Network technicians need somewhere to lay the patch cords that hang in front of switches and patch panels in 19-inch racks. Loose cords cover the ports and get pulled out by mistake. We want a 1U rack cable management panel that screws to the front posts above or below the equipment, leads cords to the side of the rack and lets them pass to the inside.

Cords are added and removed while the network runs, so they must go in and out by hand with their plugs on. They must not fall out when others are moved. One person fits or removes the panel from the front with a screwdriver, holding it in one hand, without disturbing the units next to it. The rack supplies the screws and cage nuts. Use is indoors, up to 40 °C, for ten years. The colour is light grey, RAL 7035.

| Item | Target or limit |
|---|---|
| Volume | 50,000 a year |
| Rack fit | EIA-310 / IEC 60297: face 482.6 x 43.65 mm; M6 screws on 465.1 x 31.75 mm; 450 mm between posts |
| Height, also under load and while a cord goes in | Within the 44.45 mm unit |
| Projection in front of the posts, at rest | 60 mm at most |
| Cords at each support | 24 of 6 mm, filling 60% of the room at most |
| Putting a cord in | 5 to 7 mm cords, 20 N at most |
| Unsupported cord | 125 mm between supports, 100 mm from the last one to the panel's end |
| Way to the inside | Left, middle and right; a 15 x 15 mm booted plug passes beside 12 cords |
| Steady load | 10 N at each support |
| Tug | 50 N at any support, forward or along the panel, without damage |
| Mass | 0.35 kg at most |
| Factory cost | 3.50 euros at most |

# The design

**What the cords ask for**

Twenty-four cords of 6 mm have a section of 24 x 28.3 = 679 mm². At 60% fill, each support needs at least 1,130 mm² of clear room. The unit is 44.45 mm high, so that room has to come from depth, and the depth is capped at 60 mm from the posts.

Two loads matter. The steady 10 N makes plastic creep, and a support that sags out of the unit blocks the equipment below. The 50 N tug acts some 40 mm in front of the panel, so it pries at whatever holds the support on.

**Four supports, three ways through**

Three supports can cover at most 2 x 125 + 2 x 100 = 450 mm, which is less than the 482.6 mm face. Four can, and a fifth only adds cost. I set them 111 mm apart, which leaves 75 mm from the last one to the panel's end. The three gaps between them give the left, middle and right ways to the inside. Each gets a round-ended opening of 66 x 24 mm, with 45 mm of steel left between openings to carry a support.

**A folded face instead of a thick one**

A flat plate is the simplest panel. A 50 N tug at an inner support, 55 mm from the middle, bends the middle opening's section with up to 4,800 N·mm, and only 19.65 mm of face height is left there.

- At 2 mm thick, that is 4,800 / 13.1 mm³ = 366 MPa. Mild steel yields at 140 to 280 MPa.
- At 2.5 mm it is still about 235 MPa, and the product weighs about 0.37 kg.
- At 3 mm the mass is about 0.43 kg.

No flat plate of mild steel meets both limits.

Folding the long edges back does. The sheet is 1.5 mm DC01 with two flanges that reach 10 mm behind the front face. The weakest section near a loaded support then sees about 5,500 N·mm x 7.6 mm / 580 mm⁴ = 72 MPa. The same channel in 2 mm sheet would bring the product to about 0.40 kg.

The flanges are 435 mm long, so they pass between the posts with 7.5 mm free at each end. Beyond them the flat ears carry four 10.5 x 7 mm slots for the rack's screws.

**A ring that opens without a hinge**

A closed ring would mean threading every plug. An open hook with a 7 mm gap lets 5 mm cords fall out. A hinged gate works, but it adds a gate, a pin and their assembly four times over, which the cost aim does not allow.

I choose a one-piece split ring whose front is closed by two overlapping legs. The outer leg hangs from the top arm, and the inner leg rises behind it from the bottom arm. The outer one is 29 mm long, the inner one 27.5 mm, and they overlap by 19 mm. The outer leg leans in by 4 degrees, so the slit is 3 mm at its narrowest, too small for a 5 mm cord. The user pushes a cord in under the outer leg's tip and up the slit. The legs spread, the cord drops over the inner leg, and the legs spring back.

The inner leg stands on the bottom arm because the bundle lies there and would otherwise roll out.

**Why the rings are plastic**

Steel bands would make the rings too heavy and too stiff. Even at 1 mm thick, four of them bring the product to about 0.39 kg, and they are about three times as hard to bend as the plastic wall chosen here. ABS is stiff enough to carry the bundle, flexible enough to open by hand, and can be moulded in the panel's colour. Polypropylene, with roughly half the stiffness, would use up all the room for sag.

**Keeping the ring inside its unit**

The ring's band is 42 mm high at the back, which leaves 1.2 mm to the unit's boundary above and below. The wall is 3.5 mm at the back and the arms' roots, and 3 mm at the front.

With 10 N spread along the bottom arm and a creep modulus of 1,000 MPa, the front sinks by 10 x 37³ / (8 x 1,000 x 46) = 1.4 mm. With all 10 N at the very front, it sinks 3 to 4 mm over the years. Level arms would leave the unit, and a slope of 2 degrees makes only 2.6 mm of room at the front. The bottom arm therefore slopes up by 4 degrees, which adds 44 x (tan 4° - tan 2°) = 1.5 mm and makes 4.1 mm of room. Its leg is 1.5 mm shorter than the outer one, to keep the way in above it. The top arm slopes down by 2 degrees, because it lifts as the slit opens.

Inside, 37 mm of depth and about 33.2 mm of mean height remain, so 24 cords fill 55%.

**Holding the ring against prying**

Two screws a ring would add eight parts and eight operations. Snap pegs would have only 1.5 mm of sheet to grip and would leave the ring loose. I mould two solid studs on each ring and heat-stake them behind the panel.

A tug along the panel on the inner leg pries the ring about the edge of its back. With a back no wider than the band, that edge is 10 mm from the middle. If one stud takes it all, it sees 50 x 41 / 10 = 205 N, and small spots at the seat's corner and the stud's root are at about yield.

The back wall and its seat therefore run on past the band as a foot 30 mm wide, which stays 7.5 mm clear of the openings. It thins from 3 mm at the band to 2 mm at its edge, so it leaves the tool and keeps out of the cords' way. About that edge, 15 mm from the middle, the stud sees 50 x 41 / 15 = 137 N, or 50 x 50 / 15 = 167 N when the outer leg is pulled.

The studs are flat and wide, 15.5 x 3.5 mm. On 52 mm² that is about 3 MPa on average. They stand 29 mm apart, so the ring cannot turn.

A raised frame round the ring's back bears on the panel right out at the foot's edges, so the ring does not rock. A tab below the bottom arm enters a window in the panel's lower bend. Upside down it meets the unbroken upper bend, so a ring cannot be staked on the wrong way up.

**Tools for 50,000 panels and 200,000 rings**

Laser cutting and a press brake need little tooling, but they cost machine time on every panel. At 50,000 a year a progressive die is the cheaper way. It asks for:

- one bend radius, 0.75 mm inside
- round-ended reliefs where the flanges stop
- holes clear of the bends, or right through them like the tab windows; the stud slots stay 3.1 mm away
- webs wider than the sheet is thick; the narrowest, between stud slot and tab window, is 2.4 mm

The panel is then deburred and powder coated. The coat takes 0.16 mm off each hole, so the stud slots are 0.4 mm larger than the studs. Coating comes before the rings, since ABS would not survive the oven.

The rings are injection moulded. The tool opens along the band's width, because no core could leave the closed front otherwise. It parts in the middle of the band, with 2 degrees of draft inside and 0.5 outside, so the wall is about 0.4 mm thinner at the rims. The 3 mm slit also leaves room for a sound steel blade in the tool. A slide forms the seat, studs and tab at the back.

**From nest to rack**

Nothing is bought in; the screws and cage nuts are the rack's.

1. Slide four rings onto the mandrels of a nest, studs up.
2. Lay the coated panel on them, with the tabs in their windows.
3. Stake all eight studs from behind against the mandrels. The heads are 18.5 x 6.5 x 2.5 mm and leave the tool about 2.5 mm to the upper flange, but only 1.7 mm to the tabs below.
4. Slide the panel off, tug each ring, flex its legs and pack.

**Check against the brief**

- **Rack fit:** met. The face and screw centres are to the standard; the coat adds 0.16 mm to the face, which at 43.8 mm high still fits its unit. The flanges are 435 mm long in 450.
- **Front fitting and removal:** fitting is met; the screws are 51 mm to the side of the rings, and one hand holds 0.32 kg. For removal the cords have to be led out first, and those through the openings unplugged at one end. That interrupts running equipment, so removal stays open until the buyer has been asked.
- **Projection:** met, about 53.5 mm from the posts.
- **Cord room:** met, 55% full.
- **Cords staying in:** met at rest, with a slit of 3 mm against a 5 mm cord. While other cords are moved: to be tested.
- **Colour:** met, panel and rings are both specified in light grey, RAL 7035.
- **Unsupported cord:** met, 111 and 75 mm.
- **Way to the inside:** met, three openings of 66 x 24 mm. Twelve 6 mm cords in three rows and the plug beside them take 24 + 15 = 39 mm of the 42 mm between the round ends.
- **Putting a cord in:** to be tested. I estimate 10 N for a 7 mm cord. Taking one out with its plug on has no estimate yet and needs the same test.
- **Within the unit:** met at rest. Under 10 N spread along the arm it holds by calculation, 1.4 mm of 4.1. If all 10 N sits at the very front, the arm sinks 3 to 4 mm over the years. The 4.1 mm of room barely clears that, on an assumed creep modulus, so the sag with the load at the front is to be tested. While a cord goes in, the top arm is estimated to stop about 0.3 mm short of the boundary; to be tested. The panel's play on its M6 screws, about 0.4 mm either way, can use up both margins, so both arms need more slope before release.
- **Steady load:** about 5 MPa at the arm's root when spread, and about 10 MPa with all of it at the front. Ten years at 40 °C is to be worked out from the ABS grade's creep data, and to be tested.
- **Tug, forward:** to be tested. At mid-height the inner leg loads the bottom arm to 50 x 16.4 / 26 mm³ = 32 MPa, against a yield of about 40. At the leg's tip it would reach 50 MPa unaided, so it relies on leaning against the outer leg. How much that leg takes has to be calculated first; if it is too little, the bottom arm and the inner leg must be thicker.
- **Tug, along the panel:** not met at the outer leg's tip, by calculation; the rest is to be tested. The foot cuts the stud's pull by a third, but bends in turn. With the outer leg pulled, 167 N at the foot's edge, spread over half its length, makes 167 x 5 / 29 mm³ = 29 MPa where it leaves the band. Small spots at the seat's corner and the stud's root see more, and may still come near yield. A pull at the outer leg's tip also twists the top arm: 50 x 27.5 / 47 mm³ = 29 MPa in shear, where ABS yields at about 23. As drawn that fails, so the arm has to become thicker or wider.
- **Mass:** met, about 0.32 kg.
- **Cost:** not costed. The die, the one-piece rings, the staking and the lack of bought parts serve it.

The slender arms are the weak place. One alone yields at roughly 30 to 35 N up or down at its end. That comes with a slit that opens by hand, but the brief sets no tug in those directions, so the buyer must say what to allow for. A broken ring also means a new panel, because staked heads do not come undone; that question goes to the buyer too.

design.py (build123d, millimetres) builds the pieces and their assembly, and ends with product, the parts list, where each made piece names the folder of its shop programs. Its other words: bodies: what moves as one, the first standing still; joins: how the copies of a body hold; order: each copy with the way it comes from, and how far; show: about six seconds of the product at work; stands: false if it is held, hung or bolted down; mounted: what a wall, door or bench holds; set: formed after fitting; limbs: a latch, tab or flap that bends as part of its piece; carries: the load of its use; yearly: how many are made in a year; spec: the ratings, loads, sizes and flows of such a product; tools: tool points with their payload.

FILE: design.py
"""19-inch 1U cable management panel: a folded steel channel with four moulded split rings."""
from math import radians, tan

from build123d import *


# Rack face: EIA-310 / IEC 60297, 19 inch, 1U, for M6 or 10-32 screws
UNIT = 44.45
WIDTH = 482.6
HEIGHT = UNIT - 0.8
SCREW_SPAN, SCREW_RISE = 465.1, 31.75
SLOT_L, SLOT_W = 10.5, 7
EAR_R = 3

# Panel
SHEET = 1.5  # gauge
BEND_R = SHEET / 2
COAT = 0.08  # powder, on each face
FLANGE_L = 435  # passes between posts 450 apart
FLANGE_DEPTH = 10  # from the face; the lower flange is like the upper
FLANGE_R = 2
RELIEF_W, RELIEF_DEPTH = 2, 3
OPENING_L, OPENING_W = 66, 24
RINGS, RING_PITCH = 4, 111

# Ring, at its parting line in the middle of the band
BAND = 20
WALL = 3  # of the legs, and of the arms at the front
ROOT = 3.5  # of the back wall, and of the arms there
RING_H = 42
TOP_ARM, BOTTOM_ARM = 52, 44  # from the panel's face
TOP_TOE, BOTTOM_TOE = 2, 4  # degrees, of each arm toward the other: room to open and to sag within the unit
LEG = 29  # the outer one
INNER_LEG = 27.5  # shorter, as its arm rises more: keeps the way in above it
LEAN = 4  # degrees, of the outer leg toward the inner
LEG_SWING, ARM_SWING = 4, 8  # degrees that inner leg and top arm give, to pass a cord of 7
ARM_PIVOT = 30  # from the panel's face: the middle of the bending in top arm and outer leg
BACK_R, FRONT_R = 2, 3.5
ROOT_R, INNER_R = 2, 1.5  # inside, at the back and at the front
TIP_R = 3
EDGE_R = 0.5
OUTER_DRAFT, INNER_DRAFT = 0.5, 2  # degrees

# Two flat studs across each ring, close to the arms, heat-staked behind the panel
STUD_L, STUD_W, STUD_R, STUD_PITCH = 15.5, 3.5, 1.5, 29
STUD_ROOT_R = 1  # runs out within the seat and in the play of the slot
STUD_PLAY = 0.4  # in its slot, of which the coat takes two thicknesses
STUD_LEAD = 0.5  # chamfer on the moulded tip
HEAD_LAP, HEAD_H, HEAD_R = 1.5, 2.5, 1.2

# A level frame round the back wall is the ring's seat, as long as the flat of the panel's face
SEAT_L, SEAT_H = 39, 0.5
SEAT_SIDE, SEAT_END, SEAT_R = 1, 2, 1

# Back wall and seat run on past the band as a foot, against prying along the panel
FOOT_W = 30
FOOT_ROOT, FOOT_TIP = 3.2, 2  # from the panel's face: just within the band, and at the foot's edge

# A tab at the bottom arm's root lies in a window of the lower bend: the ring goes on one way only
TAB_W, TAB_T = 13, 2.5
TAB_REACH, TAB_FRONT, TAB_RAMP = 4, 4.5, 6  # behind the panel's face, before it, and its run into the arm
TAB_TAPER = 0.15  # a side, toward its tip
TAB_PLAY, WINDOW_R = 0.5, 0.75

RING_X = [(i - (RINGS - 1) / 2) * RING_PITCH for i in range(RINGS)]
STUD_Z = [-STUD_PITCH / 2, STUD_PITCH / 2]
WINDOW_W, WINDOW_DEPTH = TAB_W + 2 * TAB_PLAY, TAB_REACH + TAB_PLAY
FLOOR = SEAT_H + ROOT  # the back wall's inner face, from the panel
TOP_Z = RING_H / 2 - TOP_ARM * tan(radians(TOP_TOE))  # the arms' front corners
BOTTOM_Z = BOTTOM_ARM * tan(radians(BOTTOM_TOE)) - RING_H / 2


def make_panel():
    """Channel with two ears. Origin: the middle of the face; the flanges point to +y."""
    with BuildPart() as panel:
        # Channel
        with BuildSketch(Plane.YZ) as section:
            Rectangle(FLANGE_DEPTH, HEIGHT, align=(Align.MIN, Align.CENTER))
            fillet(section.vertices().group_by(Axis.X)[0], BEND_R + SHEET)
            with Locations((SHEET, 0)):
                RectangleRounded(2 * FLANGE_DEPTH, HEIGHT - 2 * SHEET, BEND_R,
                                 align=(Align.MIN, Align.CENTER), mode=Mode.SUBTRACT)
        extrude(amount=FLANGE_L / 2, both=True)
        fillet(panel.edges().filter_by(Axis.Z).group_by(Axis.Y)[-1], FLANGE_R)

        # Ears
        with BuildSketch(Plane.XZ):
            RectangleRounded(WIDTH, HEIGHT, EAR_R)
            Rectangle(FLANGE_L, HEIGHT, mode=Mode.SUBTRACT)
        extrude(amount=-SHEET)

        # Bend reliefs, rack slots, cord openings and stud slots
        with BuildSketch(Plane.XZ):
            with GridLocations(FLANGE_L + RELIEF_W, HEIGHT, 2, 2):
                SlotOverall(2 * RELIEF_DEPTH, RELIEF_W, rotation=90)
            with GridLocations(SCREW_SPAN, SCREW_RISE, 2, 2):
                SlotOverall(SLOT_L, SLOT_W)
            with GridLocations(RING_PITCH, 0, RINGS - 1, 1):
                SlotOverall(OPENING_L, OPENING_W)
            with GridLocations(RING_PITCH, STUD_PITCH, RINGS, 2):
                RectangleRounded(STUD_L + STUD_PLAY, STUD_W + STUD_PLAY, STUD_R + STUD_PLAY / 2)
        extrude(amount=-SHEET, mode=Mode.SUBTRACT)

        # Windows for the rings' tabs, right through the lower bend
        with BuildPart(mode=Mode.SUBTRACT) as windows:
            with Locations(*[(x, 0, -HEIGHT / 2) for x in RING_X]):
                Box(WINDOW_W, 2 * WINDOW_DEPTH, 2 * RELIEF_DEPTH)
            on_face = windows.edges().filter_by(Axis.Y).group_by(Axis.Z)[-1]
            on_flange = windows.edges().filter_by(Axis.Z).group_by(Axis.Y)[-1]
            fillet(on_face + on_flange, WINDOW_R)
    return panel.part


def make_stud(staked=True):
    """Stud along +z from the panel's face; staked, or straight as moulded."""
    with BuildSketch(Plane.XY.offset(-ROOT / 2)) as section:
        RectangleRounded(STUD_L, STUD_W, STUD_R)
    with BuildPart() as stud:
        # Shank, from within the back wall through the sheet, and head
        extrude(section.sketch, amount=ROOT / 2 + SHEET, taper=OUTER_DRAFT)
        with BuildSketch(Plane.XY.offset(SHEET)):
            RectangleRounded(STUD_L + 2 * HEAD_LAP, STUD_W + 2 * HEAD_LAP, STUD_R + HEAD_LAP)
        extrude(amount=HEAD_H)
        fillet(stud.edges().group_by(Axis.Z)[-1], HEAD_R)
    if staked:
        return stud.part
    # As moulded it holds the plastic of shank and head, and a little length more for draft and chamfer
    length = stud.part.volume / section.sketch.area + STUD_LEAD * 2 / 3
    with BuildPart() as straight:
        extrude(section.sketch, amount=length, taper=OUTER_DRAFT)
        chamfer(straight.edges().group_by(Axis.Z)[-1], STUD_LEAD)
    return straight.part


def make_ring(staked=True):
    """Split ring. Origin: the middle of its seat on the panel; the arms point to -y."""
    top, slope = RING_H / 2, tan(radians(LEAN))
    stud = make_stud(staked)
    with BuildPart() as ring:
        # Band: outside from the outer leg's tip to the inner leg's, and back along the inside
        with BuildSketch(Plane.YZ):
            with BuildLine():
                outside = FilletPolyline(
                    (LEG * slope - TOP_ARM, TOP_Z - LEG), (-TOP_ARM, TOP_Z), (-SEAT_H, top),
                    (-SEAT_H, -top), (-BOTTOM_ARM, BOTTOM_Z), (-BOTTOM_ARM, BOTTOM_Z + INNER_LEG),
                    radius=[FRONT_R, 0, 0, FRONT_R])
                inside = FilletPolyline(
                    (WALL + LEG * slope - TOP_ARM, TOP_Z - LEG), (WALL + WALL * slope - TOP_ARM, TOP_Z - WALL),
                    (-FLOOR, top - ROOT), (-FLOOR, ROOT - top),
                    (WALL - BOTTOM_ARM, BOTTOM_Z + WALL), (WALL - BOTTOM_ARM, BOTTOM_Z + INNER_LEG),
                    radius=[INNER_R, ROOT_R, ROOT_R, INNER_R])
                Line(outside @ 0, inside @ 0)
                Line(outside @ 1, inside @ 1)
            make_face()
        extrude(amount=BAND / 2, dir=(1, 0, 0))

        # Draft on all walls but the back, which a slide forms
        for inner, angle in ((True, INNER_DRAFT), (False, OUTER_DRAFT)):
            walls = ring.faces().sort_by(Axis.X)[1:-1].sort_by(Axis.Y)[:-1]
            draft([f for f in walls if (f.distance_to(Plane.YZ * outside) > WALL / 2) == inner], Plane.YZ, angle)

        # Rounded back corners and leg tips, and a soft rim where the cords rub
        fillet(ring.edges().group_by(Axis.Y)[-1].sort_by(SortBy.LENGTH)[:2], BACK_R)
        rim = ring.faces().sort_by(Axis.X)[-1]
        fillet([e for e in rim.edges().filter_by(Axis.Y) if abs(e.center().Z) < LEG / 2], TIP_R)
        rim = ring.faces().sort_by(Axis.X)[-1]
        fillet([e for e in rim.edges() if e.length > WALL], EDGE_R)
        mirror(about=Plane.YZ)

        # Studs
        with Locations(*[Location((0, 0, z), (-90, 0, 0)) for z in STUD_Z]):
            add(stud)
        fillet(ring.edges(Select.NEW), STUD_ROOT_R)

        # Seat, on which the ring bears right out at the foot's edges
        with BuildSketch(Plane.XZ):
            Rectangle(FOOT_W, SEAT_L)
            RectangleRounded(BAND - 2 * SEAT_SIDE, SEAT_L - 2 * SEAT_END, SEAT_R, mode=Mode.SUBTRACT)
        extrude(amount=ROOT / 2)

        # Foot, from within the back wall out to the seat's edges
        with BuildSketch(Plane.XY):
            Polygon((SEAT_SIDE - BAND / 2, -FOOT_ROOT), (BAND / 2 - SEAT_SIDE, -FOOT_ROOT),
                    (FOOT_W / 2, -FOOT_TIP), (FOOT_W / 2, -ROOT / 2),
                    (-FOOT_W / 2, -ROOT / 2), (-FOOT_W / 2, -FOOT_TIP), align=None)
        extrude(amount=SEAT_L / 2, both=True)

        # Tab, flush with the lower flange
        with BuildSketch(Plane.YZ):
            with Locations((0, -HEIGHT / 2)):
                Polygon((-TAB_FRONT, 0), (TAB_REACH, TAB_TAPER), (TAB_REACH, TAB_T - TAB_TAPER),
                        (-TAB_FRONT - TAB_RAMP, TAB_T), align=None)
        extrude(amount=TAB_W / 2, both=True, taper=OUTER_DRAFT)
    return ring.part


if __name__ == "__main__":
    panel, ring = make_panel(), make_ring()
    assembly = Compound(children=[
        Location((0, 0, HEIGHT / 2)) * panel,  # Panel-1
        *[Location((x, 0, HEIGHT / 2)) * ring for x in RING_X],  # Ring
    ])


def limbs(n):
    """What bends in ring n as a cord is pushed through: the inner leg, and the top arm with the outer leg."""
    x, leg_root = RING_X[n - 1], BOTTOM_Z + WALL + INNER_R
    return [
        {"name": f"inner leg {n}", "of": f"Ring-{n}",
         "box": [[-BAND, -BOTTOM_ARM - WALL / 2, leg_root], [BAND, 2 * WALL - BOTTOM_ARM, BOTTOM_Z + INNER_LEG + WALL]],
         "at": [x, WALL / 2 - BOTTOM_ARM, HEIGHT / 2 + leg_root], "axis": [-1, 0, 0], "range": [0, LEG_SWING]},
        {"name": f"top arm {n}", "of": f"Ring-{n}",
         "box": [[-BAND, -TOP_ARM - WALL, TOP_Z - LEG - WALL], [BAND, -ARM_PIVOT, TOP_Z + WALL]],
         "at": [x, -ARM_PIVOT, HEIGHT / 2 + TOP_Z - WALL / 2], "axis": [-1, 0, 0], "range": [0, ARM_SWING]},
    ]


def flex(n, share):
    return {"move": {f"inner leg {n}": share * LEG_SWING, f"top arm {n}": share * ARM_SWING}, "seconds": 0.75}


TUG = 50  # newtons
NUMBERS = range(1, RINGS + 1)
RING_NAMES = [f"Ring-{n}" for n in NUMBERS]

product = {
    "name": "19-inch 1U cable management panel",
    "yearly": 50000,
    "pieces": {  # light grey, RAL 7035: the panel's paint is powder, the rings are moulded in colour
        "Panel": {"folder": "panel", "material": "steel DC01", "finish": "#d5d8d6 paint"},
        "Ring": {"folder": "ring", "material": "ABS", "finish": "#d5d8d6 plastic", "set": True},
    },
    "bodies": {"panel": ["Panel-1", *RING_NAMES]},
    "joins": [[name, "Panel-1", "stake"] for name in RING_NAMES],
    "limbs": [limb for n in NUMBERS for limb in limbs(n)],
    "order": [{"put": ["Panel-1"]}, {"put": RING_NAMES, "from": [0, -1, 0], "travel": 15}],
    "show": [flex(n, share) for n in NUMBERS for share in (1, 0)],
    "carries": [{"on": [name], "newtons": 10} for name in RING_NAMES],  # the cords' weight
    "stands": False,
    "mounted": ["Panel-1"],  # by the rack's own four screws and cage nuts
    "spec": {
        "size": [WIDTH, TOP_ARM + FLANGE_DEPTH, HEIGHT],
        "grams": 320,
        "mates": [["Panel-1", "rack 19 1U"]],
        "swap": {"pull": [0, -1, 0], "grip": "Ring-2", "tools": True},
        "loads": [  # a pull at a ring's base; the cords tugged forward, and along the panel, on an inner leg
            {"on": "Ring-2", "newtons": TUG, "way": [0, -1, 0], "at": [RING_X[1], -FLOOR, HEIGHT / 2]},
            {"on": "Ring-3", "newtons": TUG, "way": [0, -1, 0], "at": [RING_X[2], WALL - BOTTOM_ARM, HEIGHT / 2]},
            {"on": "Ring-4", "newtons": TUG, "way": [1, 0, 0], "at": [RING_X[3], WALL - BOTTOM_ARM, HEIGHT / 2]},
        ],
    },
}
